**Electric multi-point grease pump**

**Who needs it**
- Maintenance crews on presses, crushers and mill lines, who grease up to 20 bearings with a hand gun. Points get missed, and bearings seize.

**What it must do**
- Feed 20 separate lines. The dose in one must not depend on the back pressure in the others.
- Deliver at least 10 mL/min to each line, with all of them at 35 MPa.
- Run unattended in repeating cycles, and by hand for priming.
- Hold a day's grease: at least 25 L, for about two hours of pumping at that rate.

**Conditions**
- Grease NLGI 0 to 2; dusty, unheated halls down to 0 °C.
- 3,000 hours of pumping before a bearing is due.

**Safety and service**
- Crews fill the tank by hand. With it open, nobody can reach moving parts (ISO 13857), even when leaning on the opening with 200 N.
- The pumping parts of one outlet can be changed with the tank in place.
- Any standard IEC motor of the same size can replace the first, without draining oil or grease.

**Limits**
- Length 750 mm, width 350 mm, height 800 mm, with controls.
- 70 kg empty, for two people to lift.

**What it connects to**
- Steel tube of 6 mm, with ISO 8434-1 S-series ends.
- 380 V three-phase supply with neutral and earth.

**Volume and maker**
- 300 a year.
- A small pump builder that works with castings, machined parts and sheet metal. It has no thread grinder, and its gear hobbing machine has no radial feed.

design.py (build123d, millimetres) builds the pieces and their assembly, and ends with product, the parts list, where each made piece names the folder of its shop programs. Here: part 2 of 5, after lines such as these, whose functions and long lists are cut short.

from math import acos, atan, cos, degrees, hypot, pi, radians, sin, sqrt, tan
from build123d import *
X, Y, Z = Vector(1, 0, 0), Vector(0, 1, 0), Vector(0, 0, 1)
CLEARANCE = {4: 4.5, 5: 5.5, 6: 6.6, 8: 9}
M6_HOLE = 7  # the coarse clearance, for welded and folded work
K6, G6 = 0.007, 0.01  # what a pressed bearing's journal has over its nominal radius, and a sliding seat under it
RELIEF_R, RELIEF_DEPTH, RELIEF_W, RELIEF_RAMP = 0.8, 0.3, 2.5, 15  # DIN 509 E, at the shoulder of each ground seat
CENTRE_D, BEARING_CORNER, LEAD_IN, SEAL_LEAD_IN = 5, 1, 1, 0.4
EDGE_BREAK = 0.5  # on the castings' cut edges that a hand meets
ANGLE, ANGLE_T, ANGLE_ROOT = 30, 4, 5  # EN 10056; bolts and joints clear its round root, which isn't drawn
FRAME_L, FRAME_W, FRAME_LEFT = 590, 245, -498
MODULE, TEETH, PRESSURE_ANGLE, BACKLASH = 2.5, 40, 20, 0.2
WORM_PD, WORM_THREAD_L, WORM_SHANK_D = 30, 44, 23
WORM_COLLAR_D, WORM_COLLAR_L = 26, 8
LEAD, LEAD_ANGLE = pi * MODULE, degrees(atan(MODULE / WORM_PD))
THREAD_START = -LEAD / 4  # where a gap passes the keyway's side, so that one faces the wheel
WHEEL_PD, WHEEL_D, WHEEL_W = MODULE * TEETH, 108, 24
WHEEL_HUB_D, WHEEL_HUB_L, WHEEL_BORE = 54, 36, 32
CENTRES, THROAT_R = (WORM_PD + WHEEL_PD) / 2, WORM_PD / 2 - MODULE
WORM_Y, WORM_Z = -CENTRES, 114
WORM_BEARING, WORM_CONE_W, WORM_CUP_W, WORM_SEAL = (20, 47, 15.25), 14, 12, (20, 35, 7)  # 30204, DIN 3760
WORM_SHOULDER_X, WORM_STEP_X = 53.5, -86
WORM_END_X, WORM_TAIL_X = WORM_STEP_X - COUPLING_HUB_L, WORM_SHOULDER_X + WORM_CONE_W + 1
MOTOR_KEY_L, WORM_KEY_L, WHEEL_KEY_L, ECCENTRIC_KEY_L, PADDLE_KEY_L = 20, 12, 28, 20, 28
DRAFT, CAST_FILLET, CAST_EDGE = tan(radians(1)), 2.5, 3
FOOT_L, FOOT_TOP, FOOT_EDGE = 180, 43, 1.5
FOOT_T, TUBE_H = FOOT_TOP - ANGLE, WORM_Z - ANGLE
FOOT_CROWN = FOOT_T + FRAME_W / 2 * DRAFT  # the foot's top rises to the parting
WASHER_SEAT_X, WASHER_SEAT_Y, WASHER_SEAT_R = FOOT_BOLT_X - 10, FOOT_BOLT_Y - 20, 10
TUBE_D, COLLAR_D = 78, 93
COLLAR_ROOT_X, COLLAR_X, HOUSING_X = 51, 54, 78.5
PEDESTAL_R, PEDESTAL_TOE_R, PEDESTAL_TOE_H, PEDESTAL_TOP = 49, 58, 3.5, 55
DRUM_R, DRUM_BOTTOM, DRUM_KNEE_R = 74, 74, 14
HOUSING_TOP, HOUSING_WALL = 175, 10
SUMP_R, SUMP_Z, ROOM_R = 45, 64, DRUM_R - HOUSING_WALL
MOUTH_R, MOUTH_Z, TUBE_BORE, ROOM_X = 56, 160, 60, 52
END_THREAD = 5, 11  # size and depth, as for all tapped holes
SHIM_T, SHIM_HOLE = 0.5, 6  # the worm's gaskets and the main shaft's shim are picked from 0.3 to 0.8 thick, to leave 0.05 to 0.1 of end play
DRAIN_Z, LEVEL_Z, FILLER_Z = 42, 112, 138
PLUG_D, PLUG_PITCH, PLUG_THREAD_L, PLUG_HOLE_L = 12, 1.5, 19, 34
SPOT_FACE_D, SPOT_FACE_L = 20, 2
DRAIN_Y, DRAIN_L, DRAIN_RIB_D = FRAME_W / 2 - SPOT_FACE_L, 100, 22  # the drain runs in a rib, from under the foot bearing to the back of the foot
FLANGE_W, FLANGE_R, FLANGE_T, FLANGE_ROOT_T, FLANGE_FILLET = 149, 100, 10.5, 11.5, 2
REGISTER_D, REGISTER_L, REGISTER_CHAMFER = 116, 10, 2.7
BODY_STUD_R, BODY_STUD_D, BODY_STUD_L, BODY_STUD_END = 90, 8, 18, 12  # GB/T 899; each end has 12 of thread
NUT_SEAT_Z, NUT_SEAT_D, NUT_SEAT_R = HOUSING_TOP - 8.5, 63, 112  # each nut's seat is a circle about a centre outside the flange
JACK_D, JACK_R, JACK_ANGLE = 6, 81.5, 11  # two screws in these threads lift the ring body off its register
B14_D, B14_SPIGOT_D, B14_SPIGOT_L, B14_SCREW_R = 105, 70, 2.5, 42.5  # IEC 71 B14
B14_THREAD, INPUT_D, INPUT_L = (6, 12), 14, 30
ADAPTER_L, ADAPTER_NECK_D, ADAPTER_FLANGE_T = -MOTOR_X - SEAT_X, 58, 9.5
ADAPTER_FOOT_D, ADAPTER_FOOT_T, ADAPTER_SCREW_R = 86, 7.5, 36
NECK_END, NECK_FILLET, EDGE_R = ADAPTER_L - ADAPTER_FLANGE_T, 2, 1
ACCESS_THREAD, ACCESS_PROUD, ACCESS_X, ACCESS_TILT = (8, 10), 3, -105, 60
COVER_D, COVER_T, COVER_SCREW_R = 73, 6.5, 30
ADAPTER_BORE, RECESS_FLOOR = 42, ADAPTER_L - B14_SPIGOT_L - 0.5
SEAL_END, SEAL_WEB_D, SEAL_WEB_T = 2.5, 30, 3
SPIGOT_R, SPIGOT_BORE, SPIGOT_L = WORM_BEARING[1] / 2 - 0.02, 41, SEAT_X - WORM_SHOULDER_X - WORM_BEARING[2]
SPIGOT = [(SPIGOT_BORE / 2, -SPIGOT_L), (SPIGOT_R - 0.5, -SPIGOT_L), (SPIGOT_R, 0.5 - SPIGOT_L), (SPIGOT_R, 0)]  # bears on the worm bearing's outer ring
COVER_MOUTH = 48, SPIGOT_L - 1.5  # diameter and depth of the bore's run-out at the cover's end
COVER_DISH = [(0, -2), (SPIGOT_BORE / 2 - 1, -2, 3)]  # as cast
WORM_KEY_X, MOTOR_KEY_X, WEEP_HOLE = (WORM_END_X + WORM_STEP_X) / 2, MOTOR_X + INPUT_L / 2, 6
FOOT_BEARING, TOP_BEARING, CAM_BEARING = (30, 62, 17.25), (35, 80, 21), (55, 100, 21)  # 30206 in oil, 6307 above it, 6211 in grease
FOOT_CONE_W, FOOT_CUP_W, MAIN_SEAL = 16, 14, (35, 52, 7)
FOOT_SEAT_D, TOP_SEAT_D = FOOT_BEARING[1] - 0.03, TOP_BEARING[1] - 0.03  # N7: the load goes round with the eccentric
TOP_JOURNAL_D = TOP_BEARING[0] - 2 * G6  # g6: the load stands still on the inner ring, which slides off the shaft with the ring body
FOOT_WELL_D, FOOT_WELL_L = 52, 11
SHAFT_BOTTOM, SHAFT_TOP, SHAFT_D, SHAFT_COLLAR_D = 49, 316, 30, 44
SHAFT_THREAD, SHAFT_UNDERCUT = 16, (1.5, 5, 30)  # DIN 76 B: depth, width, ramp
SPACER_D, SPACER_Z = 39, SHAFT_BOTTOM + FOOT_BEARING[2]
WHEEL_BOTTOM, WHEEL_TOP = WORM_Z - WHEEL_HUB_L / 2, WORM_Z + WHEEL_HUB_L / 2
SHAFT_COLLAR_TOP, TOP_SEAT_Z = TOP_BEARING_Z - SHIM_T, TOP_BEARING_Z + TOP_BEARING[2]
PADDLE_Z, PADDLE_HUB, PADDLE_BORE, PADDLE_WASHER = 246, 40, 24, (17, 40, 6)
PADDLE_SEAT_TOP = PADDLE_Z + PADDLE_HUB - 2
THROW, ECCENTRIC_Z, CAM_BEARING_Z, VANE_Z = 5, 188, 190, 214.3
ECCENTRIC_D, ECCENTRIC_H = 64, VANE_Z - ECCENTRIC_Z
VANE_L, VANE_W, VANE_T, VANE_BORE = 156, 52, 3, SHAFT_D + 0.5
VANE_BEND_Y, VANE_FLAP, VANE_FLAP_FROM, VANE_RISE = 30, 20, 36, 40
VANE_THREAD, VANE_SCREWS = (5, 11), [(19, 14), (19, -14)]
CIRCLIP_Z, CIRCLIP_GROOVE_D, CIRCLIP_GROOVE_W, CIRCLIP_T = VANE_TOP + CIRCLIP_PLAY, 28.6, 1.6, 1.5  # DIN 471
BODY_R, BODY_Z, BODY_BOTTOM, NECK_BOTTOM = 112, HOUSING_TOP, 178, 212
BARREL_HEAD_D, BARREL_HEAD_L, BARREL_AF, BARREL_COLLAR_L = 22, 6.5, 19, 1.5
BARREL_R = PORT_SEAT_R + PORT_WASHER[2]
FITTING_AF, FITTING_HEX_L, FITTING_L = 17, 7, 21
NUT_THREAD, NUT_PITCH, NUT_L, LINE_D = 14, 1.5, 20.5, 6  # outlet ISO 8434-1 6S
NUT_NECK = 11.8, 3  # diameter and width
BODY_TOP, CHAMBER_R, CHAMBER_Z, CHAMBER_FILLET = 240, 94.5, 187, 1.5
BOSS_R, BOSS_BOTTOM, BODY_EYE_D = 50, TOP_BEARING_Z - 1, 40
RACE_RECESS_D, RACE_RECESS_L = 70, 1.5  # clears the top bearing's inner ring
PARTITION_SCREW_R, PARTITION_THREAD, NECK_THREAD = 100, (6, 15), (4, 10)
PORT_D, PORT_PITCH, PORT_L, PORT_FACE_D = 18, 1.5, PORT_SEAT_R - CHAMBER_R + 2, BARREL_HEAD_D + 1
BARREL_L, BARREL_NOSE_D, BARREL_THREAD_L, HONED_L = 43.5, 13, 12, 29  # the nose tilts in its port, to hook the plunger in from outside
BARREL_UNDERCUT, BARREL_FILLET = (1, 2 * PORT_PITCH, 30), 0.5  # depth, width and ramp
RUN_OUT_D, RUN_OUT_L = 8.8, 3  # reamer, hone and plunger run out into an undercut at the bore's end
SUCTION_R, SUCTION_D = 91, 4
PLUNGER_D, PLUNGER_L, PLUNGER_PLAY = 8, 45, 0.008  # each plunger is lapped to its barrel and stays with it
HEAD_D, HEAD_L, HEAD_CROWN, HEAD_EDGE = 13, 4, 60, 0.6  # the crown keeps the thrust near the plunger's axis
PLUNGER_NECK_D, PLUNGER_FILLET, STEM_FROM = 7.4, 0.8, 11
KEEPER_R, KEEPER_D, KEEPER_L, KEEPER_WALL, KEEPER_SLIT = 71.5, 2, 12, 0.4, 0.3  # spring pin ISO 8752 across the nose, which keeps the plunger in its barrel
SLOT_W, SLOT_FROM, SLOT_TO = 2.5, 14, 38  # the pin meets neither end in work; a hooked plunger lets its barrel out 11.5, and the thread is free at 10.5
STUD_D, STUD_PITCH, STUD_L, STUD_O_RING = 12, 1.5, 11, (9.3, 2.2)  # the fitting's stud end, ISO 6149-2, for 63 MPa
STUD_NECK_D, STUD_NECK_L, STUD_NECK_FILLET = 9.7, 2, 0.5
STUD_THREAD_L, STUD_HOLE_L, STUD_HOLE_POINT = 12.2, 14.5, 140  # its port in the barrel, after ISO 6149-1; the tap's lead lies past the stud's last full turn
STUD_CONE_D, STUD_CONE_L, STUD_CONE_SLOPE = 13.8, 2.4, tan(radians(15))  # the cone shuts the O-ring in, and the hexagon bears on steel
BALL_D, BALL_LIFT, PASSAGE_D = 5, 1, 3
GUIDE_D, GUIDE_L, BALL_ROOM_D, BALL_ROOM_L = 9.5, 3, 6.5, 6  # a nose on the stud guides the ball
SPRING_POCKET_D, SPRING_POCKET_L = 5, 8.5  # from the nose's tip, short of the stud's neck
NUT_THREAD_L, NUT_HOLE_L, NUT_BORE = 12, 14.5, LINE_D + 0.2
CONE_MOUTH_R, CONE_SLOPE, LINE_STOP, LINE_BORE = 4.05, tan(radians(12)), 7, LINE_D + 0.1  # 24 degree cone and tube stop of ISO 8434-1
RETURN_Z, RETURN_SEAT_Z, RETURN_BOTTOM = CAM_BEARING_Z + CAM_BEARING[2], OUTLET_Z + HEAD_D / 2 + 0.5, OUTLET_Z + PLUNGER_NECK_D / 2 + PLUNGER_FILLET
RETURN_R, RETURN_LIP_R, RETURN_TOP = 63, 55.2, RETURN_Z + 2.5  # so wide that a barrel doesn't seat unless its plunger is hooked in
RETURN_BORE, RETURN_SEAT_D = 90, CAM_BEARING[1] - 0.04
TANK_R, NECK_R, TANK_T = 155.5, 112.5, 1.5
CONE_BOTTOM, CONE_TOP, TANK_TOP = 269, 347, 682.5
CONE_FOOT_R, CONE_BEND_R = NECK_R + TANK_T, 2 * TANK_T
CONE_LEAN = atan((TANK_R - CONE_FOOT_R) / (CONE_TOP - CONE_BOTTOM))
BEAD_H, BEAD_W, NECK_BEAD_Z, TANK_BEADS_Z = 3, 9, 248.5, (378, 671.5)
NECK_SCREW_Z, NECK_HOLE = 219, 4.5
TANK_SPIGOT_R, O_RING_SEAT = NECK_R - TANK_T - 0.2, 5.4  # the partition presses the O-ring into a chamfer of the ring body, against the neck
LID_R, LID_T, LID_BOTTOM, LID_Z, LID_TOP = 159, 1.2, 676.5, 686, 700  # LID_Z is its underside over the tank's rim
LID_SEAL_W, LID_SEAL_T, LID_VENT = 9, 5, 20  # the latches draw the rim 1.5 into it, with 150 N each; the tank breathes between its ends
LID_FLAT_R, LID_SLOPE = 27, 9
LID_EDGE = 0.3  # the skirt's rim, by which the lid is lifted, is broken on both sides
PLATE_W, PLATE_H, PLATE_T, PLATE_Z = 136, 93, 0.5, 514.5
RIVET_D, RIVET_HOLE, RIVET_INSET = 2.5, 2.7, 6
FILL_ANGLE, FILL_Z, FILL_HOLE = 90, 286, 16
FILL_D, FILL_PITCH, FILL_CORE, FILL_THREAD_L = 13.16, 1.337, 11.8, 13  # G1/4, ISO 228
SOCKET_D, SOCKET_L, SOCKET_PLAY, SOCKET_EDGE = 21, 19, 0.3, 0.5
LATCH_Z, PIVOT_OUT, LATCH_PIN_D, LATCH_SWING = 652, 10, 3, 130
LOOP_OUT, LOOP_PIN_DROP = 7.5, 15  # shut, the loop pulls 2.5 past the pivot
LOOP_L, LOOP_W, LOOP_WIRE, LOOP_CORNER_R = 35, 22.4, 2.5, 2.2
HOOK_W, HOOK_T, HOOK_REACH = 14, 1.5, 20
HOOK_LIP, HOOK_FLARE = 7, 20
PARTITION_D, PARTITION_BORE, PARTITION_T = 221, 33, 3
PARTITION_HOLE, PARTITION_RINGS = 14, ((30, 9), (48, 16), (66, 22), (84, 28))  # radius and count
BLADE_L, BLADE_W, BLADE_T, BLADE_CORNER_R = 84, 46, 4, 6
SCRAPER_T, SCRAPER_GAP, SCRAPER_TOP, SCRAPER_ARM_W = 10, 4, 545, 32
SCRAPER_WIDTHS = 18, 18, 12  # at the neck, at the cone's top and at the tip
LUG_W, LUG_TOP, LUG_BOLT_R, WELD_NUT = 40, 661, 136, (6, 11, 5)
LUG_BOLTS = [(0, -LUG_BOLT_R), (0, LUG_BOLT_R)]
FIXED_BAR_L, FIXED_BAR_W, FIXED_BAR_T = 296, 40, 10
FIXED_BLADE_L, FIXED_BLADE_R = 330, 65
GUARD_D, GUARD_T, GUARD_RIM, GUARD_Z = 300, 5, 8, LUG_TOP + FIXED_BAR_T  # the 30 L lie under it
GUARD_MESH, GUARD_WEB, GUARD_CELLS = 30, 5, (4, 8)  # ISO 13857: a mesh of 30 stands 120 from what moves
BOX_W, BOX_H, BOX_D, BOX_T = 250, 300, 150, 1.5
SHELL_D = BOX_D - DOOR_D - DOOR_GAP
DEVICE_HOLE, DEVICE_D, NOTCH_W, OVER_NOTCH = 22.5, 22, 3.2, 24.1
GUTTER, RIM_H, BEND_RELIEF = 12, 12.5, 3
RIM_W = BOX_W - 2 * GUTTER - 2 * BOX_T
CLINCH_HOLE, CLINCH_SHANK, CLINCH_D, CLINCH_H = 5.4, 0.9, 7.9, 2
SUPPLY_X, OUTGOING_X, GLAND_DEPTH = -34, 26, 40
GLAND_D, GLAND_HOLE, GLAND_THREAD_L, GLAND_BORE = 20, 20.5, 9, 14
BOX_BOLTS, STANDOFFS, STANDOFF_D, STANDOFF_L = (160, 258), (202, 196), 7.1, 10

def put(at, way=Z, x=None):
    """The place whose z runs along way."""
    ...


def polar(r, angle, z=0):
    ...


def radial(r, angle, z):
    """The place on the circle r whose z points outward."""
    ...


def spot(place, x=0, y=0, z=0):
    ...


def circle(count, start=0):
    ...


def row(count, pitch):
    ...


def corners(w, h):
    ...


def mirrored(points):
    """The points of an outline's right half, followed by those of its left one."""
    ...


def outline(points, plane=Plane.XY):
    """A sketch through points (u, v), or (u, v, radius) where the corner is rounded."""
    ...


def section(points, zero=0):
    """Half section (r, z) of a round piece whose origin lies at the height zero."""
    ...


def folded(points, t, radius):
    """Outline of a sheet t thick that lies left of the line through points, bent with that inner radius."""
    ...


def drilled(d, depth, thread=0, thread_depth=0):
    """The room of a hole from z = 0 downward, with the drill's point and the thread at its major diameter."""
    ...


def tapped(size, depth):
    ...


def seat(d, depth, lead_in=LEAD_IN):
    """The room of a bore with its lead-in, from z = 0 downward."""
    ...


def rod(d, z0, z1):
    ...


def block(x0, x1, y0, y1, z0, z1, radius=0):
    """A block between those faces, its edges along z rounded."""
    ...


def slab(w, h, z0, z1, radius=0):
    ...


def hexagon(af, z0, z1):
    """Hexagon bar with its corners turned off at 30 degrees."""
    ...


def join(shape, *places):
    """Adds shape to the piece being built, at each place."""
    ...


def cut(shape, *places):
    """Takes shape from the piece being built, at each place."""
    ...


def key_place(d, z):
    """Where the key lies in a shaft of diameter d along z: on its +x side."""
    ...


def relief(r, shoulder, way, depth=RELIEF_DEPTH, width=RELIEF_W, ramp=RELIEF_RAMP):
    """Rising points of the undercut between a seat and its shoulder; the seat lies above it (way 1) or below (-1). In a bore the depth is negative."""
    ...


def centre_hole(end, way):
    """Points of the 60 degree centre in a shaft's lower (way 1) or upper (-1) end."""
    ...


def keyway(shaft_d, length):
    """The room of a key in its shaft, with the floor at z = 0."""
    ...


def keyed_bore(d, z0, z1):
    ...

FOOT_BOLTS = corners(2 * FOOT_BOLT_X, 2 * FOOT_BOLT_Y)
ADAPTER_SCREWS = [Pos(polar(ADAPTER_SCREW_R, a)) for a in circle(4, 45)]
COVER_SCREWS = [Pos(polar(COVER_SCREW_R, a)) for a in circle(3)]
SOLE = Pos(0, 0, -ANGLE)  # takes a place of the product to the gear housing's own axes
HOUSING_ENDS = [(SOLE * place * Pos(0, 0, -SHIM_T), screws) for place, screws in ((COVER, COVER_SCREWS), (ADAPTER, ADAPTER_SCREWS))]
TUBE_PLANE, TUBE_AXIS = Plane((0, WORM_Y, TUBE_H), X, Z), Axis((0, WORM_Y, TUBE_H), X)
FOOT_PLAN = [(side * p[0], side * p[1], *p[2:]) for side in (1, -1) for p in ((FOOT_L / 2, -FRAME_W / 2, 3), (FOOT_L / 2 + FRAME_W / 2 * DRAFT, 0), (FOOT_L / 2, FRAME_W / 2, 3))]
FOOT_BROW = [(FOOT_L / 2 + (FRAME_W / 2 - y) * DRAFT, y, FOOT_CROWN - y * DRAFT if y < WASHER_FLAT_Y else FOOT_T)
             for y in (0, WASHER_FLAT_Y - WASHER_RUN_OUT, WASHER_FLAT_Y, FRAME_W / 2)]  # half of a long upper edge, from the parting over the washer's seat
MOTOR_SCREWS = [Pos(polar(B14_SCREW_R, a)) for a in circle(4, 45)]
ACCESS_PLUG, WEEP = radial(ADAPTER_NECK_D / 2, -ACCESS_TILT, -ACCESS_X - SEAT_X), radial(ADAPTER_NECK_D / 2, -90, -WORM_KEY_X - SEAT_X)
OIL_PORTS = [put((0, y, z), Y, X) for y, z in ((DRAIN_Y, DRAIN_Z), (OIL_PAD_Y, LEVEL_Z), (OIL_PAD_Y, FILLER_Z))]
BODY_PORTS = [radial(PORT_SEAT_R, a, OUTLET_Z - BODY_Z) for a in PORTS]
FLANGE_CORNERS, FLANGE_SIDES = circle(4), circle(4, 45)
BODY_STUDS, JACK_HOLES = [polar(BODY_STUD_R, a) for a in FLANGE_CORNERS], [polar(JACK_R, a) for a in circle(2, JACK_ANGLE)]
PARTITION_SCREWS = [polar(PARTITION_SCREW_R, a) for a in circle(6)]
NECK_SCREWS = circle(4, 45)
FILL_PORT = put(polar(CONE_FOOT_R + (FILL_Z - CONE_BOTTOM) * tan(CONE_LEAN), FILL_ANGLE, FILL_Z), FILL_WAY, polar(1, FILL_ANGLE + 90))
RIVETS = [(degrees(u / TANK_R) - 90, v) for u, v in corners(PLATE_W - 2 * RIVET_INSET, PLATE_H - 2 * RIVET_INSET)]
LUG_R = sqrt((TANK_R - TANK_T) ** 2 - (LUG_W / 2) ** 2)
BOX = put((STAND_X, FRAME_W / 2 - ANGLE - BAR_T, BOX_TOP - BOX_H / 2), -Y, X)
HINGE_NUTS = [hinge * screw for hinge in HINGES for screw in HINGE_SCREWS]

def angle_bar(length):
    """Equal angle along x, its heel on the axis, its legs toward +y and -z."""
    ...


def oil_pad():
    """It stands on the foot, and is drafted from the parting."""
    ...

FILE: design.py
def housing_body():
    """The outside of the gear housing, with the origin in the middle of its sole."""
    half = FRAME_W / 2
    with BuildPart() as body:
        # Foot, drafted from the parting
        extrude(outline([(-half, 0), (half, 0), (half, FOOT_T, FOOT_EDGE), (0, FOOT_CROWN), (-half, FOOT_T, FOOT_EDGE)], Plane.YZ), FOOT_L, both=True)
        extrude(outline(FOOT_PLAN), ANGLE, both=True, mode=Mode.INTERSECT)
        # Pedestal, wheel drum and top flange
        revolve(section([(0, FOOT_TOP), (PEDESTAL_TOE_R, FOOT_TOP), (PEDESTAL_R, FOOT_TOP + PEDESTAL_TOE_H, 2 * CAST_FILLET), (PEDESTAL_R, PEDESTAL_TOP, 2 * CAST_FILLET),
                         (DRUM_R, DRUM_BOTTOM, DRUM_KNEE_R), (DRUM_R, HOUSING_TOP - FLANGE_ROOT_T, FLANGE_FILLET), (FLANGE_R, HOUSING_TOP - FLANGE_T),
                         (FLANGE_R, HOUSING_TOP), (0, HOUSING_TOP)], ANGLE), Axis.Z)
        cut(block(FLANGE_W / 2, FLANGE_W, -FLANGE_R, FLANGE_R, WORM_Z, HOUSING_TOP), *[SOLE * Rot(0, 0, a) for a in FLANGE_SIDES])
        # Pad for the oil plugs
        drum, pad = body.part, oil_pad()
        add(pad)
        fillet(new_edges(drum, pad, combined=body.part), CAST_FILLET)
        # Rib over the drain
        with BuildSketch(Plane((0, half, DRAIN_Z - ANGLE), X, -Y)):
            Circle(DRAIN_RIB_D / 2)
        extrude(amount=half - DRUM_R, taper=-degrees(atan(DRAFT)))
        # Worm tube with its two bearing collars
        drum = body.part
        tube = revolve(outline(mirrored([(HOUSING_X, 0), (HOUSING_X, COLLAR_D / 2), (COLLAR_X, COLLAR_D / 2, CAST_EDGE), (COLLAR_ROOT_X, TUBE_D / 2, 2 * CAST_FILLET)]),
                               TUBE_PLANE), TUBE_AXIS)
        fillet(new_edges(drum, tube, combined=body.part), CAST_FILLET)
    return body.part


def housing_rims(body):
    """The outlines of the sole, the top face and the two end faces."""
    return [body.faces().sort_by_distance(at)[0].outer_wire() for at in (Vector(), spot(SOLE, z=HOUSING_TOP), *[spot(place) for place, _ in HOUSING_ENDS])]


def oil_room():
    """The cored room round wheel and worm; it narrows at the top to a rim for the ring body's register."""
    with BuildPart() as room:
        revolve(section([(0, SUMP_Z), (SUMP_R, SUMP_Z, 2 * CAST_FILLET), (ROOM_R, DRUM_BOTTOM + HOUSING_WALL / 2, 2 * CAST_FILLET),
                         (ROOM_R, MOUTH_Z - HOUSING_WALL / 2, 2 * CAST_FILLET),
                         (MOUTH_R, MOUTH_Z, CAST_EDGE), (MOUTH_R, HOUSING_TOP), (0, HOUSING_TOP)], ANGLE), Axis.Z)
        revolve(outline(mirrored([(ROOM_X, 0), (ROOM_X, TUBE_BORE / 2, 2 * CAST_FILLET)]), TUBE_PLANE), TUBE_AXIS)
    return room.part


def make_gear_housing():
    """Grey iron."""
    with BuildPart() as housing:
        add(housing_body())
        chamfer([edge for rim in housing_rims(housing.part) for edge in rim.edges()], EDGE_BREAK)
        cut(oil_room())
        # Bearing seats and the register for the ring body
        cut(seat(WORM_BEARING[1], HOUSING_X), *[place for place, _ in HOUSING_ENDS])
        cut(seat(*COVER_MOUTH), HOUSING_ENDS[0][0])
        cut(seat(FOOT_SEAT_D, SUMP_Z - SHAFT_BOTTOM), SOLE * Pos(0, 0, SUMP_Z))
        cut(rod(FOOT_WELL_D, SHAFT_BOTTOM - FOOT_WELL_L, SHAFT_BOTTOM), SOLE)
        cut(seat(REGISTER_D, REGISTER_L + 1, REGISTER_CHAMFER), SOLE * Pos(0, 0, HOUSING_TOP))
        # Stud holes, nut seats and jacking threads in the flange
        for d, places in ((CLEARANCE[BODY_STUD_D], BODY_STUDS), (JACK_D, JACK_HOLES)):
            cut(rod(d, HOUSING_TOP - FLANGE_ROOT_T, HOUSING_TOP), *[SOLE * Pos(p) for p in places])
        cut(rod(NUT_SEAT_D, HOUSING_TOP - FLANGE_ROOT_T, NUT_SEAT_Z), *[SOLE * Pos(polar(NUT_SEAT_R, a)) for a in FLANGE_CORNERS])
        # Tapped holes and oil ports
        cut(tapped(*END_THREAD), *[place * p for place, screws in HOUSING_ENDS for p in screws])
        for port, depth in zip(OIL_PORTS, (DRAIN_L, PLUG_HOLE_L, PLUG_HOLE_L)):
            cut(drilled(PLUG_D - PLUG_PITCH, depth, PLUG_D, PLUG_THREAD_L), SOLE * port)
        cut(rod(SPOT_FACE_D, 0, SPOT_FACE_L), *[SOLE * p for p in OIL_PORTS])
        # Foot holes; the foot's corners are skimmed level for the washers
        cut(rod(CLEARANCE[8], 0, FOOT_T), *FOOT_BOLTS)
        for i, j in corners(2, 2):
            level = [(j * WASHER_SEAT_Y, FOOT_T, WASHER_SEAT_R), (j * FRAME_W, FOOT_T), (j * FRAME_W, 2 * FOOT_T), (j * WASHER_SEAT_Y, 2 * FOOT_T)]
            extrude(outline(level, Plane.YZ.offset(i * WASHER_SEAT_X)), FOOT_L / 2, X * i, mode=Mode.SUBTRACT)
        # The foot's long upper edges are broken
        for i, j in corners(2, 2):
            bevel = [(-EDGE_BREAK - 1, 1), (1, 1), (1, -EDGE_BREAK - 1)]
            loft([outline([(i * (x + u), z + v) for u, v in bevel], Plane.XZ.offset(j * y)) for x, y, z in FOOT_BROW], ruled=True, mode=Mode.SUBTRACT)
    return housing.part


def make_motor_adapter():
    """z = 0 is the face toward the housing; the far face is an IEC 71 B14 bell."""
    foot, neck, flange, seal_r, seal_from = ADAPTER_FOOT_D / 2, ADAPTER_NECK_D / 2, B14_D / 2, WORM_SEAL[1] / 2, SEAL_END - WORM_SEAL[2]
    with BuildPart() as adapter:
        revolve(section([*SPIGOT, (foot - EDGE_BREAK, 0), (foot, EDGE_BREAK), (foot, ADAPTER_FOOT_T, EDGE_R), (neck, ADAPTER_FOOT_T, NECK_FILLET), (neck, NECK_END, NECK_FILLET),
                         (flange, NECK_END, EDGE_R), (flange, ADAPTER_L - EDGE_BREAK), (flange - EDGE_BREAK, ADAPTER_L),
                         (B14_SPIGOT_D / 2 + 0.5, ADAPTER_L), (B14_SPIGOT_D / 2, ADAPTER_L - 0.5), (B14_SPIGOT_D / 2, RECESS_FLOOR),
                         (ADAPTER_BORE / 2, RECESS_FLOOR), (ADAPTER_BORE / 2, SEAL_END + SEAL_WEB_T, 3), (SEAL_WEB_D / 2, SEAL_END + SEAL_WEB_T), (SEAL_WEB_D / 2, SEAL_END),
                         (seal_r, SEAL_END), (seal_r, seal_from + LEAD_IN), (seal_r + SEAL_LEAD_IN, seal_from), (SPIGOT_BORE / 2, seal_from)]), Axis.Z)
        cut(rod(CLEARANCE[5], 0, ADAPTER_FOOT_T), *ADAPTER_SCREWS)
        cut(rod(CLEARANCE[6], NECK_END, ADAPTER_L), *MOTOR_SCREWS)
        cut(rod(ACCESS_THREAD[0], -ACCESS_THREAD[1], 0), ACCESS_PLUG)  # to see the coupling's spider by
        cut(rod(WEEP_HOLE, -neck, 0), WEEP)  # lets a key in to the worm's set screw, and oil out if the seal leaks
    return adapter.part


def make_end_cover():
    with BuildPart() as cover:
        revolve(section([*COVER_DISH, *SPIGOT, (COVER_D / 2, 0), (COVER_D / 2, COVER_T, EDGE_R), (0, COVER_T)]), Axis.Z)
        cut(rod(CLEARANCE[5], 0, COVER_T), *COVER_SCREWS)
    return cover.part


def shim(bore, outside, hole, places):
    with BuildPart() as gasket:
        add(ring(bore + 0.5, outside, SHIM_T))
        cut(rod(hole, 0, SHIM_T), *places)
    return gasket.part


def make_adapter_gasket():
    return shim(WORM_BEARING[1], ADAPTER_FOOT_D, SHIM_HOLE, ADAPTER_SCREWS)


def make_cover_gasket():
    return shim(WORM_BEARING[1], COVER_D, SHIM_HOLE, COVER_SCREWS)


def worm_blank():
    journal, end, collar = WORM_BEARING[0] / 2 + K6, INPUT_D / 2 - G6, WORM_SHOULDER_X - WORM_COLLAR_L
    half = [(WORM_PD / 2 + MODULE, WORM_THREAD_L / 2 - 3), (WORM_SHANK_D / 2, WORM_THREAD_L / 2 + 2), (WORM_SHANK_D / 2, collar - 3), (WORM_COLLAR_D / 2, collar),
            (WORM_COLLAR_D / 2, WORM_SHOULDER_X), *relief(journal, WORM_SHOULDER_X, 1)]
    with BuildPart() as blank:
        revolve(section([*centre_hole(WORM_END_X, 1), (end - 1, WORM_END_X), (end, WORM_END_X + 1), *relief(end, WORM_STEP_X, -1), (journal - 1, WORM_STEP_X), (journal, WORM_STEP_X + 2),
                         *[(r, -z, *corner) for r, z, *corner in half[::-1]], *half, (journal, WORM_TAIL_X - 1), (journal - 1, WORM_TAIL_X), *centre_hole(WORM_TAIL_X, -1)]), Axis.Z)
    return blank.part


def make_worm():
    """Along z, with the middle of the thread at z = 0 and the keyway toward +x.

    For want of a thread grinder its flanks are finished before nitriding, which doesn't move them, and polished after it
    """
    tip, root, flank = WORM_PD / 2 + MODULE, WORM_PD / 2 - 1.25 * MODULE, tan(radians(PRESSURE_ANGLE))
    gap = [(r, THREAD_START + side * (LEAD / 4 + (r - WORM_PD / 2) * flank)) for r, side in ((root, -1), (tip + 0.5, -1), (tip + 0.5, 1), (root, 1))]
    with BuildPart() as turn:
        with BuildLine() as path:
            Helix(LEAD, LEAD, WORM_PD / 2, center=(0, 0, THREAD_START))
        sweep(section(gap), path.wire(), is_frenet=True)
    with BuildPart() as worm:
        add(worm_blank())
        for k in range(-4, 4):
            cut(turn.part, (0, 0, k * LEAD))
        cut(keyway(INPUT_D, WORM_KEY_L), key_place(INPUT_D, WORM_KEY_X))
    return worm.part


def wheel_blank():
    """Hub and disc; the rim is hollowed to a throat round the worm."""
    half = [(WHEEL_D / 2, WHEEL_W / 2), (WHEEL_HUB_D / 2 + 3, WHEEL_W / 2), (WHEEL_HUB_D / 2, WHEEL_HUB_L / 2), (0, WHEEL_HUB_L / 2)]
    with BuildPart() as blank:
        revolve(section([(u, -z) for u, z in half[::-1]] + half), Axis.Z)
        Torus(CENTRES, THROAT_R, mode=Mode.SUBTRACT)
        cut(keyed_bore(WHEEL_BORE, -WHEEL_HUB_L / 2, WHEEL_HUB_L / 2))
    return blank.part


def gap_edge(r, z, side, play=BACKLASH):
    """The wheel's flank at the radius r and the height z: as far to that side as the worm's thread reaches while the two roll together."""
    def reach(turn):
        inward = CENTRES - r * cos(turn)
        thread = LEAD / 4 + play / 2 - (hypot(inward, z) - WORM_PD / 2) * tan(radians(PRESSURE_ANGLE))
        return side * turn + (thread + side * (LEAD * atan(z / inward) / (2 * pi) - r * sin(turn))) / (WHEEL_PD / 2)

    return polar(r, side * degrees(max(reach(radians(a / 4)) for a in range(-120, 121))))


def tooth_gap():
    """The room between two teeth, toward +x, with a round root."""
    with BuildPart() as gap:
        for z in row(7, (WHEEL_W + 1) / 6):
            root, low = (CENTRES - sqrt((WORM_PD / 2 + depth * MODULE) ** 2 - z**2) for depth in (1.25, 0.95))
            high = WHEEL_D / 2 + 0.5
            left, right = ([gap_edge(r, z, side) for r in (low, (low + high) / 2, high)] for side in (-1, 1))
            with BuildSketch(Plane.XY.offset(z)):
                with BuildLine():
                    ThreePointArc(*left)
                    Line(left[2], right[2])
                    ThreePointArc(*right[::-1])
                    ThreePointArc(right[0], (left[0] + right[0]).normalized() * root, left[0])
                make_face()
        loft()
    return gap.part


def make_worm_wheel():
    """Tin bronze. Its teeth wrap the worm, and bear on it along lines right across the rim.

    They are milled to that form, since the hobbing machine doesn't feed radially
    """
    with BuildPart() as wheel:
        add(wheel_blank())
        cut(tooth_gap(), *[Rot(0, 0, a) for a in circle(TEETH, 180 / TEETH)])
    return wheel.part


SHAFT_KEYS = [(WHEEL_BORE, WHEEL_KEY_L, WORM_Z), (SHAFT_D, ECCENTRIC_KEY_L, (ECCENTRIC_Z + VANE_Z) / 2), (PADDLE_BORE, PADDLE_KEY_L, PADDLE_Z + PADDLE_HUB / 2)]


def make_main_shaft():
    foot, top, wheel, cam, paddle = FOOT_BEARING[0] / 2 + K6, TOP_JOURNAL_D / 2, WHEEL_BORE / 2 - G6, SHAFT_D / 2 - G6, PADDLE_BORE / 2 - 0.03
    collar, thread, clip, clip_top = SHAFT_COLLAR_D / 2, SHAFT_THREAD / 2, CIRCLIP_GROOVE_D / 2, CIRCLIP_Z + CIRCLIP_GROOVE_W
    with BuildPart() as shaft:
        revolve(section([*centre_hole(SHAFT_BOTTOM, 1), (foot - 1, SHAFT_BOTTOM), (foot, SHAFT_BOTTOM + 1), *relief(foot, WHEEL_BOTTOM + 1, -1),
                         (wheel - 0.3, WHEEL_BOTTOM + 1), (wheel, WHEEL_BOTTOM + 2), *relief(wheel, WHEEL_TOP, -1), (collar, WHEEL_TOP), (collar, SHAFT_COLLAR_TOP),
                         *relief(top, SHAFT_COLLAR_TOP, 1), (top, ECCENTRIC_Z - 1.5), (top - 0.6, ECCENTRIC_Z), *relief(cam, ECCENTRIC_Z, 1),
                         (cam, CIRCLIP_Z), (clip, CIRCLIP_Z), (clip, clip_top), (cam, clip_top), (cam, PADDLE_Z - 0.5), (cam - 0.5, PADDLE_Z),
                         (paddle, PADDLE_Z, 0.5), (paddle, PADDLE_SEAT_TOP - 1), (paddle - 1, PADDLE_SEAT_TOP),
                         *relief(thread, PADDLE_SEAT_TOP, 1, *SHAFT_UNDERCUT), (thread, SHAFT_TOP - 1.5), (thread - 1.5, SHAFT_TOP), *centre_hole(SHAFT_TOP, -1)], SHAFT_BOTTOM), Axis.Z)
        for d, length, z in SHAFT_KEYS:
            cut(keyway(d, length), key_place(d, z - SHAFT_BOTTOM))
    return shaft.part


def make_wheel_spacer():
    with BuildPart() as spacer:
        add(ring(FOOT_BEARING[0] + 0.2, SPACER_D, WHEEL_BOTTOM - SPACER_Z))
        chamfer(spacer.edges().filter_by(GeomType.CIRCLE), 0.5)
    return spacer.part


# ---------------------------------------------------------------- pump section

def make_ring_body():
    """Grey iron; z = 0 is the face that lies on the gear housing's flange."""
    bearing, seal, register, seal_z = TOP_SEAT_D / 2, MAIN_SEAL[1] / 2, REGISTER_D / 2 - 0.05, CHAMBER_Z - MAIN_SEAL[2]
    register_z, recess_z = BODY_Z - REGISTER_L, TOP_SEAT_Z + RACE_RECESS_L
    with BuildPart() as body:
        revolve(section([(bearing + LEAD_IN, BOSS_BOTTOM), (BOSS_R - 1, BOSS_BOTTOM), (BOSS_R, register_z, CAST_EDGE), (register - LEAD_IN, register_z), (register, register_z + LEAD_IN),
                         (register, BODY_Z), (FLANGE_R, BODY_Z), (FLANGE_R + BODY_BOTTOM - BODY_Z, BODY_BOTTOM), (BODY_R, BODY_BOTTOM, 1.5), (BODY_R, NECK_BOTTOM), (TANK_SPIGOT_R, NECK_BOTTOM),
                         (TANK_SPIGOT_R, BODY_TOP - O_RING_SEAT), (TANK_SPIGOT_R - O_RING_SEAT, BODY_TOP),
                         (CHAMBER_R, BODY_TOP), (CHAMBER_R, CHAMBER_Z, CHAMBER_FILLET), (seal + SEAL_LEAD_IN, CHAMBER_Z), (seal, CHAMBER_Z - LEAD_IN),
                         (seal, seal_z), (BODY_EYE_D / 2, seal_z),
                         (BODY_EYE_D / 2, recess_z), (RACE_RECESS_D / 2, recess_z), (RACE_RECESS_D / 2, TOP_SEAT_Z), (bearing, TOP_SEAT_Z), (bearing, BOSS_BOTTOM + LEAD_IN)], BODY_Z), Axis.Z)
        cut(rod(PORT_D, -PORT_L, 0), *BODY_PORTS)
        cut(rod(PORT_FACE_D, 0, 2), *BODY_PORTS)
        cut(rod(BODY_STUD_D, 0, CHAMBER_Z + CHAMBER_FILLET - BODY_Z), *BODY_STUDS)
        cut(tapped(*PARTITION_THREAD), *[p + Z * (BODY_TOP - BODY_Z) for p in PARTITION_SCREWS])
        cut(tapped(*NECK_THREAD), *[radial(TANK_SPIGOT_R, a, NECK_SCREW_Z - BODY_Z) for a in NECK_SCREWS])
    return body.part


def eccentric_blank():
    r, shoulder = CAM_BEARING[0] / 2 + K6, CAM_BEARING_Z - ECCENTRIC_Z
    points = [(0, 0), (ECCENTRIC_D / 2 - 0.5, 0), (ECCENTRIC_D / 2, 0.5), (ECCENTRIC_D / 2, shoulder), *relief(r, shoulder, 1), (r, ECCENTRIC_H - 2),
              (r - 0.7, ECCENTRIC_H), (0, ECCENTRIC_H)]
    with BuildPart() as blank:
        revolve(section([(THROW + u, *rest) for u, *rest in points]), Axis((THROW, 0, 0), Z))
    return blank.part


def make_eccentric():
    with BuildPart() as eccentric:
        add(eccentric_blank())
        cut(keyed_bore(SHAFT_D, 0, ECCENTRIC_H))
        cut(tapped(*VANE_THREAD), *[(x, y, ECCENTRIC_H) for x, y in VANE_SCREWS])
    return eccentric.part


def make_return_ring():
    """Lies on the bearing's outer ring at z = 0; its lip hangs behind the plungers' heads."""
    bore = RETURN_SEAT_D / 2
    with BuildPart() as part:
        revolve(section([(RETURN_BORE / 2, RETURN_Z), *relief(bore, RETURN_Z, -1, -RELIEF_DEPTH)[::-1], (bore, RETURN_SEAT_Z + 0.5), (bore + 0.5, RETURN_SEAT_Z),
                         (RETURN_LIP_R, RETURN_SEAT_Z, 0.5), (RETURN_LIP_R, RETURN_BOTTOM),
                         (RETURN_R, RETURN_BOTTOM), (RETURN_R, RETURN_TOP - 1), (RETURN_R - 1, RETURN_TOP), (RETURN_BORE / 2, RETURN_TOP)], RETURN_Z), Axis.Z)
    return part.part

def make_barrel():
    """z = 0 is the seat under its head; M18 x 1.5 outside, an O-ring port M12 x 1.5 inside."""
    bore, nose, thread, head = PLUNGER_D / 2, BARREL_NOSE_D / 2, PORT_D / 2, BARREL_HEAD_D / 2
    cone, stud, core = STUD_CONE_D / 2 - STUD_CONE_L * STUD_CONE_SLOPE, STUD_D / 2, (STUD_D - STUD_PITCH) / 2
    with BuildPart() as barrel:
        revolve(section([(0, -BARREL_L), (nose - 0.5, -BARREL_L), (nose, 0.5 - BARREL_L), (nose, -BARREL_THREAD_L, BARREL_FILLET), (thread - 1, -BARREL_THREAD_L),
                         (thread, 1 - BARREL_THREAD_L), *relief(thread, 0, -1, *BARREL_UNDERCUT), (head, 0), (head, BARREL_HEAD_L - 1), (head - 1, BARREL_HEAD_L),
                         (0, BARREL_HEAD_L)]), Axis.Z)
        for side in (-1, 1):
            flat = [(side * BARREL_AF / 2, BARREL_COLLAR_L, BARREL_FILLET), (side * head, BARREL_COLLAR_L), (side * head, BARREL_HEAD_L), (side * BARREL_AF / 2, BARREL_HEAD_L)]
            extrude(outline(flat, Plane.YZ), head, both=True, mode=Mode.SUBTRACT)
        # The fitting's port, whose floor is the ball's seat
        revolve(section([(0, 0), (STUD_CONE_D / 2, 0), (cone, -STUD_CONE_L), (stud, stud - cone - STUD_CONE_L), (stud, -STUD_THREAD_L), (core, -STUD_THREAD_L),
                         (core, -STUD_HOLE_L), (0, -STUD_HOLE_L - core / tan(radians(STUD_HOLE_POINT / 2)))], -BARREL_HEAD_L), Axis.Z, mode=Mode.SUBTRACT)
        cut(rod(PASSAGE_D, -BARREL_L, 0))
        # The bore, with the suction hole and the pin's hole across it
        revolve(section([(0, 0), (bore + 0.5, 0), (bore, 0.5), (bore, HONED_L), (RUN_OUT_D / 2, HONED_L + 1), (RUN_OUT_D / 2, HONED_L + RUN_OUT_L, BARREL_FILLET),
                         (0, HONED_L + RUN_OUT_L)], BARREL_L), Axis.Z, mode=Mode.SUBTRACT)
        for d, r in ((SUCTION_D, SUCTION_R), (KEEPER_D, KEEPER_R)):
            cut(rod(d, -thread, thread), put((0, 0, r - BARREL_R), Y))
    return barrel.part


def make_plunger():
    """Its slot stands upright, so that the flanks which take the eccentric's drag stay whole."""
    r, neck, head = (PLUNGER_D - PLUNGER_PLAY) / 2, PLUNGER_NECK_D / 2, HEAD_D / 2
    with BuildPart() as plunger:
        revolve(section([(0, 0), (head - HEAD_EDGE, 0), (head, HEAD_EDGE), (head, HEAD_L), (neck, HEAD_L, PLUNGER_FILLET), (neck, STEM_FROM - 2), (r, STEM_FROM),
                         (r, PLUNGER_L - 0.2), (r - 0.2, PLUNGER_L), (0, PLUNGER_L)]), Axis.Z)
        with Locations((0, 0, HEAD_CROWN)):
            Sphere(HEAD_CROWN, mode=Mode.INTERSECT)
        with BuildSketch(Plane.XZ):
            with Locations((0, (SLOT_FROM + SLOT_TO) / 2)):
                SlotOverall(SLOT_TO - SLOT_FROM, SLOT_W, 90)
        extrude(amount=head, both=True, mode=Mode.SUBTRACT)
    return plunger.part


def make_outlet_fitting():
    """z = 0 is the seat under its hexagon; the stud carries the O-ring on its neck, and holds the check ball and its spring."""
    stud, stud_neck, guide, thread, neck, line = STUD_D / 2, STUD_NECK_D / 2, GUIDE_D / 2, NUT_THREAD / 2, NUT_NECK[0] / 2, LINE_BORE / 2
    tip, thread_from, stop = -STUD_L - GUIDE_L, FITTING_HEX_L + NUT_NECK[1], FITTING_L - LINE_STOP
    with BuildPart() as fitting:
        revolve(section([(0, tip), (guide - 0.3, tip), (guide, tip + 0.3), (guide, -STUD_L), (stud, stud - guide - STUD_L), (stud, stud_neck - stud - STUD_NECK_L),
                         (stud_neck, -STUD_NECK_L, STUD_NECK_FILLET), (stud_neck, 0, STUD_NECK_FILLET), (neck, 0), (neck, thread_from),
                         (thread, thread_from), (thread, FITTING_L - 1), (thread - 1, FITTING_L), (0, FITTING_L)]), Axis.Z)
        add(hexagon(FITTING_AF, 0, FITTING_HEX_L))
        cut([rod(BALL_ROOM_D, 0, BALL_ROOM_L), rod(SPRING_POCKET_D, 0, SPRING_POCKET_L)], (0, 0, tip))
        revolve(section([(0, tip), (PASSAGE_D / 2, tip), (PASSAGE_D / 2, stop), (line, stop),
                         (line, FITTING_L - (CONE_MOUTH_R - line) / CONE_SLOPE), (CONE_MOUTH_R, FITTING_L), (0, FITTING_L)]), Axis.Z, mode=Mode.SUBTRACT)
    return fitting.part


def make_tube_nut():
    thread, core, line = NUT_THREAD / 2, (NUT_THREAD - NUT_PITCH) / 2, NUT_BORE / 2
    with BuildPart() as part:
        add(hexagon(FITTING_AF, 0, NUT_L))
        revolve(section([(0, 0), (thread, 0), (thread, NUT_THREAD_L), (core, NUT_THREAD_L), (core, NUT_HOLE_L), (line, NUT_HOLE_L + core - line), (line, NUT_L),
                         (0, NUT_L)]), Axis.Z, mode=Mode.SUBTRACT)
    return part.part


VANE_WING = [(0, 0), (VANE_BEND_Y, 0), (VANE_BEND_Y + VANE_FLAP * cos(radians(VANE_RISE)), VANE_FLAP * sin(radians(VANE_RISE)))]


def make_feed_vane():
    """Its leading edges are bent up, so that it presses the grease down onto the suction holes."""
    with BuildPart() as wing:
        extrude(outline(folded(VANE_WING, VANE_T, VANE_T), Plane.YZ.offset(VANE_FLAP_FROM)), VANE_L / 2 - VANE_FLAP_FROM, X)
    with BuildPart() as vane:
        add(slab(VANE_L, VANE_W, 0, VANE_T))
        join(wing.part, *[Rot(0, 0, a) for a in circle(2)])
        cut(rod(VANE_BORE, 0, VANE_T))
        cut(rod(CLEARANCE[5], 0, VANE_T), *VANE_SCREWS)
    return vane.part


def make_partition():
    with BuildPart() as partition:
        with BuildSketch():
            Circle(PARTITION_D / 2)
            Circle(PARTITION_BORE / 2, mode=Mode.SUBTRACT)
            for r, count in PARTITION_RINGS:
                with PolarLocations(r, count):
                    Circle(PARTITION_HOLE / 2, mode=Mode.SUBTRACT)
            with Locations(*PARTITION_SCREWS):
                Circle(CLEARANCE[PARTITION_THREAD[0]] / 2, mode=Mode.SUBTRACT)
        extrude(amount=PARTITION_T)
    return partition.part


# ---------------------------------------------------------------- paddles

def make_paddle_hub():
    with BuildPart() as hub:
        add(slab(PADDLE_HUB, PADDLE_HUB, 0, PADDLE_HUB))
        cut(keyed_bore(PADDLE_BORE, 0, PADDLE_HUB))
    return hub.part


def make_paddle_blade():
    with BuildPart() as blade:
        extrude(outline([(0, -BLADE_W / 2), (BLADE_L, -BLADE_W / 2, BLADE_CORNER_R), (BLADE_L, BLADE_W / 2, BLADE_CORNER_R), (0, BLADE_W / 2)]), BLADE_T / 2, both=True)
    return blade.part


def make_scraper():
    """Lies flat: x is the distance from the shaft's axis, y the height over the hub's underside."""
    hub, neck, wall = PADDLE_HUB / 2, NECK_R - TANK_T - SCRAPER_GAP, TANK_R - TANK_T - SCRAPER_GAP
    low, high, knee, hip, top = hub - SCRAPER_ARM_W / 2, hub + SCRAPER_ARM_W / 2, CONE_BOTTOM - PADDLE_Z, CONE_TOP - PADDLE_Z, SCRAPER_TOP - PADDLE_Z
    neck_w, hip_w, tip_w = SCRAPER_WIDTHS
    with BuildPart() as scraper:
        extrude(outline([(hub, low), (neck, low, 3), (neck, knee), (wall, hip), (wall, top, 5), (wall - tip_w, top, 5), (wall - hip_w, hip + hip_w / 4, 30),
                         (neck - neck_w, high, 15), (hub, high)]), SCRAPER_T / 2, both=True)
    return scraper.part


def make_fixed_bar():
    with BuildPart() as bar:
        add(slab(FIXED_BAR_L, FIXED_BAR_W, -FIXED_BAR_T, 0))
        with GridLocations(2 * LUG_BOLT_R, 0, 2, 1):
            Hole(M6_HOLE / 2)
    return bar.part


def make_fixed_blade():
    return angle_bar(FIXED_BLADE_L)


def make_tank_guard():
    """Bolted down with the fixed bar: the tank can be topped up through it, and it keeps hands from the paddles"""
    pitch = GUARD_MESH + GUARD_WEB
    with BuildSketch() as mesh:
        with GridLocations(FIXED_BAR_W + GUARD_CELLS[0] * pitch - GUARD_WEB, 0, 2, 1), GridLocations(pitch, pitch, *GUARD_CELLS):
            Rectangle(GUARD_MESH, GUARD_MESH)
        Circle(GUARD_D / 2 - GUARD_RIM, mode=Mode.INTERSECT)
        add([cell for cell in mesh.faces() if cell.area < GUARD_MESH**2 / 5], mode=Mode.SUBTRACT)
        fillet(mesh.vertices(), GUARD_T / 2)
    with BuildPart() as guard:
        with BuildSketch():
            Circle(GUARD_D / 2)
            add(mesh.sketch, mode=Mode.SUBTRACT)
        extrude(amount=GUARD_T)
        cut(rod(M6_HOLE, 0, GUARD_T), *LUG_BOLTS)
    return guard.part


def make_tank_lug():
    with BuildPart() as lug:
        add(angle_bar(LUG_W))
        cut(rod(M6_HOLE, -ANGLE_T, 0), (0, LUG_R - LUG_BOLT_R))
    return lug.part


# ---------------------------------------------------------------- tank and lid

SHELL_WALL = TANK_R, TANK_TOP - CONE_TOP, [z - CONE_TOP for z in TANK_BEADS_Z]
NECK_WALL = NECK_R, CONE_BOTTOM - NECK_BOTTOM, [NECK_BEAD_Z - NECK_BOTTOM]


def beaded_section(r, height, beads):
    """Of a wall of outside radius r with beads rolled outward at those heights."""
    line = [(r, 0), *[p for z in beads for p in ((r, z - BEAD_W / 2), (r + 1.3 * BEAD_H, z), (r, z + BEAD_W / 2))], (r, height)]
    return folded(line, TANK_T, TANK_T)


def make_tank_shell():
    """Rolled from strip and beaded; its seam lies at the back and is dressed flush."""
    with BuildPart() as shell:
        revolve(section(beaded_section(*SHELL_WALL)), Axis.Z)
        cut(rod(RIVET_HOLE, -2 * TANK_T, TANK_T), *[radial(TANK_R, a, PLATE_Z + v - CONE_TOP) for a, v in RIVETS])
    return shell.part


def make_tank_cone():
    """Spun, its bottom parted off at the neck's bore. The round of the bottom stands on the neck"""
    with BuildPart() as cone:
        revolve(section(folded([(NECK_R - TANK_T, 0), (CONE_FOOT_R, 0), (TANK_R, CONE_TOP - CONE_BOTTOM - TANK_T * sin(CONE_LEAN))], TANK_T, CONE_BEND_R)), Axis.Z)
        cut(rod(FILL_HOLE, -2 * TANK_T, TANK_T), Pos(0, 0, -CONE_BOTTOM) * FILL_PORT)
    return cone.part


def make_filling_socket():
    """A G1/4 port. z = 0 is the shoulder that is welded to the cone; the spigot ends flush inside, clear of the scraper."""
    r, spigot = SOCKET_D / 2, (FILL_HOLE - SOCKET_PLAY) / 2
    with BuildPart() as part:
        revolve(section([(0, -TANK_T), (spigot, -TANK_T), (spigot, 0), (r, 0), (r, SOCKET_L - SOCKET_EDGE), (r - SOCKET_EDGE, SOCKET_L), (0, SOCKET_L)]), Axis.Z)
        cut(rod(FILL_CORE, -TANK_T, SOCKET_L))
        cut(rod(FILL_D, SOCKET_L - FILL_THREAD_L, SOCKET_L))
    return part.part


def make_tank_neck():
    """Spun, so that the bore on which the O-ring seals is round and has no seam."""
    with BuildPart() as neck:
        revolve(section(beaded_section(*NECK_WALL)), Axis.Z)
        cut(rod(NECK_HOLE, -2 * TANK_T, TANK_T), *[radial(NECK_R, a, NECK_SCREW_Z - NECK_BOTTOM) for a in NECK_SCREWS])
    return neck.part


def lid_height(r):
    """Of the lid's sloping top at radius r, over LID_Z."""
    return LID_T / cos(radians(LID_SLOPE)) + (TANK_R - r) * tan(radians(LID_SLOPE))


LID_KNEE = TANK_R - (LID_TOP - LID_Z - lid_height(TANK_R)) / tan(radians(LID_SLOPE))
LID_CROWN = (LID_KNEE - LID_FLAT_R) / tan(radians(LID_SLOPE / 2))
HOOK_WIRE_Z, HOOK_BEND_R = LATCH_Z - LOOP_PIN_DROP + LOOP_L - LID_Z, TANK_R + LOOP_OUT - LID_R - HOOK_T
HOOK_BEND_Z = HOOK_BEND_R - LOOP_WIRE / 2


def make_lid():
    """Spun: a flat centre, a crown and a skirt."""
    top, bottom, inner = LID_TOP - LID_Z, LID_BOTTOM - LID_Z, LID_R - LID_T
    with BuildPart() as lid:
        revolve(section([(0, top), (LID_KNEE, top, LID_CROWN), (LID_R, lid_height(LID_R), 3 * LID_T),
                         (LID_R, bottom + LID_EDGE), (LID_R - LID_EDGE, bottom), (inner + LID_EDGE, bottom), (inner, bottom + LID_EDGE),
                         (inner, lid_height(inner) - lid_height(TANK_R), 2 * LID_T),
                         (LID_KNEE - LID_T * tan(radians(LID_SLOPE / 2)), top - LID_T, LID_CROWN - LID_T), (0, top - LID_T)]), Axis.Z)
    return lid.part


def make_lid_seal():
    """Foam tape in the lid's corner, with its ends at the back. It has the lid's origin."""
    outer, inner = ((r, lid_height(r) - lid_height(TANK_R)) for r in (LID_R - LID_T, LID_R - LID_T - LID_SEAL_W))
    vent = degrees(LID_VENT / TANK_R)
    with BuildPart() as seal:
        revolve(outline([inner, (*outer, 2 * LID_T), *[(r, z - LID_SEAL_T) for r, z in (outer, inner)]], Plane.XZ.rotated((0, 0, 90 + vent / 2))), Axis.Z, 360 - vent)
    return seal.part


def make_lid_hook():
    """Lies on the lid's crown and skirt; the origin is the middle of the latch's wire in its bend."""
    skirt, lip = -HOOK_BEND_R - HOOK_T, polar(HOOK_LIP, 90 - HOOK_FLARE)
    on_lid = [(skirt - HOOK_REACH, lid_height(LID_R - HOOK_REACH) - HOOK_WIRE_Z), (skirt, lid_height(LID_R) - HOOK_WIRE_Z), (skirt, HOOK_BEND_Z)]
    with BuildPart() as hook:
        extrude(outline(folded(on_lid, HOOK_T, HOOK_BEND_R), Plane.XZ), HOOK_W / 2, both=True)
        with BuildSketch(Plane.XZ):
            with BuildLine():
                inside = CenterArc((0, HOOK_BEND_Z), HOOK_BEND_R, 180, 180 - HOOK_FLARE)
                outside = CenterArc((0, HOOK_BEND_Z), HOOK_BEND_R + HOOK_T, 180, 180 - HOOK_FLARE)
                Line(inside @ 0, outside @ 0)
                Polyline(inside @ 1, inside @ 1 + lip, outside @ 1 + lip, outside @ 1)
            make_face()
        extrude(amount=HOOK_W / 2, both=True)
    return hook.part


def make_rating_plate():
    arc = degrees(PLATE_W / TANK_R)
    with BuildPart() as plate:
        with BuildSketch(Plane.XZ.rotated((0, 0, -90 - arc / 2))):
            with Locations((TANK_R + PLATE_T / 2, 0)):
                Rectangle(PLATE_T, PLATE_H)
        revolve(axis=Axis.Z, revolution_arc=arc)
        cut(rod(RIVET_HOLE, -1, 2), *[radial(TANK_R, a, v) for a, v in RIVETS])
    return plate.part


# ---------------------------------------------------------------- control box

BOX_SIDE = [(BOX_W / 2, 0), (BOX_W / 2, SHELL_D), (BOX_W / 2 - GUTTER, SHELL_D), (BOX_W / 2 - GUTTER, SHELL_D + RIM_H)]
BOX_END = [(x - BOX_W / 2, z) for x, z in BOX_SIDE]


def make_box_shell():
    """Back and sides in one, each side folded into a gutter and a rim for the door's gasket."""
    with BuildPart() as shell:
        extrude(outline(folded([(-x, z) for x, z in BOX_SIDE[::-1]] + BOX_SIDE, BOX_T, BOX_T), Plane.XZ), BOX_H / 2 - BOX_T, both=True)
        cut(rod(M6_HOLE, 0, BOX_T), *corners(*BOX_BOLTS))
        cut(rod(STANDOFF_D, 0, BOX_T), *corners(*STANDOFFS))
        cut(rod(CLINCH_HOLE, -BOX_T, 0), *[BOX.inverse() * place for place in HINGE_NUTS])
    return shell.part


def make_box_top():
    """Its outer face is y = 0."""
    with BuildPart() as top:
        add(block(-BOX_W / 2, BOX_W / 2, -BOX_T, 0, 0, SHELL_D))
        cut(block(GUTTER - BOX_W / 2, BOX_W / 2 - GUTTER, -BOX_T, 0, SHELL_D - BEND_RELIEF, SHELL_D))
        extrude(outline(folded(BOX_END, BOX_T, BOX_T), Plane.YZ), RIM_W / 2, both=True)
    return top.part


def make_box_bottom():
    with BuildPart() as bottom:
        add(make_box_top())
        cut(rod(GLAND_HOLE, -BOX_T, 0), *[put((-x, 0, GLAND_DEPTH), Y) for x in (SUPPLY_X, OUTGOING_X)])
    return bottom.part


def device_hole(z0, z1):
    """IEC 60947-5-1, 22, with its notch."""
    with BuildPart() as hole:
        add([rod(DEVICE_HOLE, z0, z1), block(-NOTCH_W / 2, NOTCH_W / 2, 0, OVER_NOTCH - DEVICE_HOLE / 2, z0, z1)])
    return hole.part
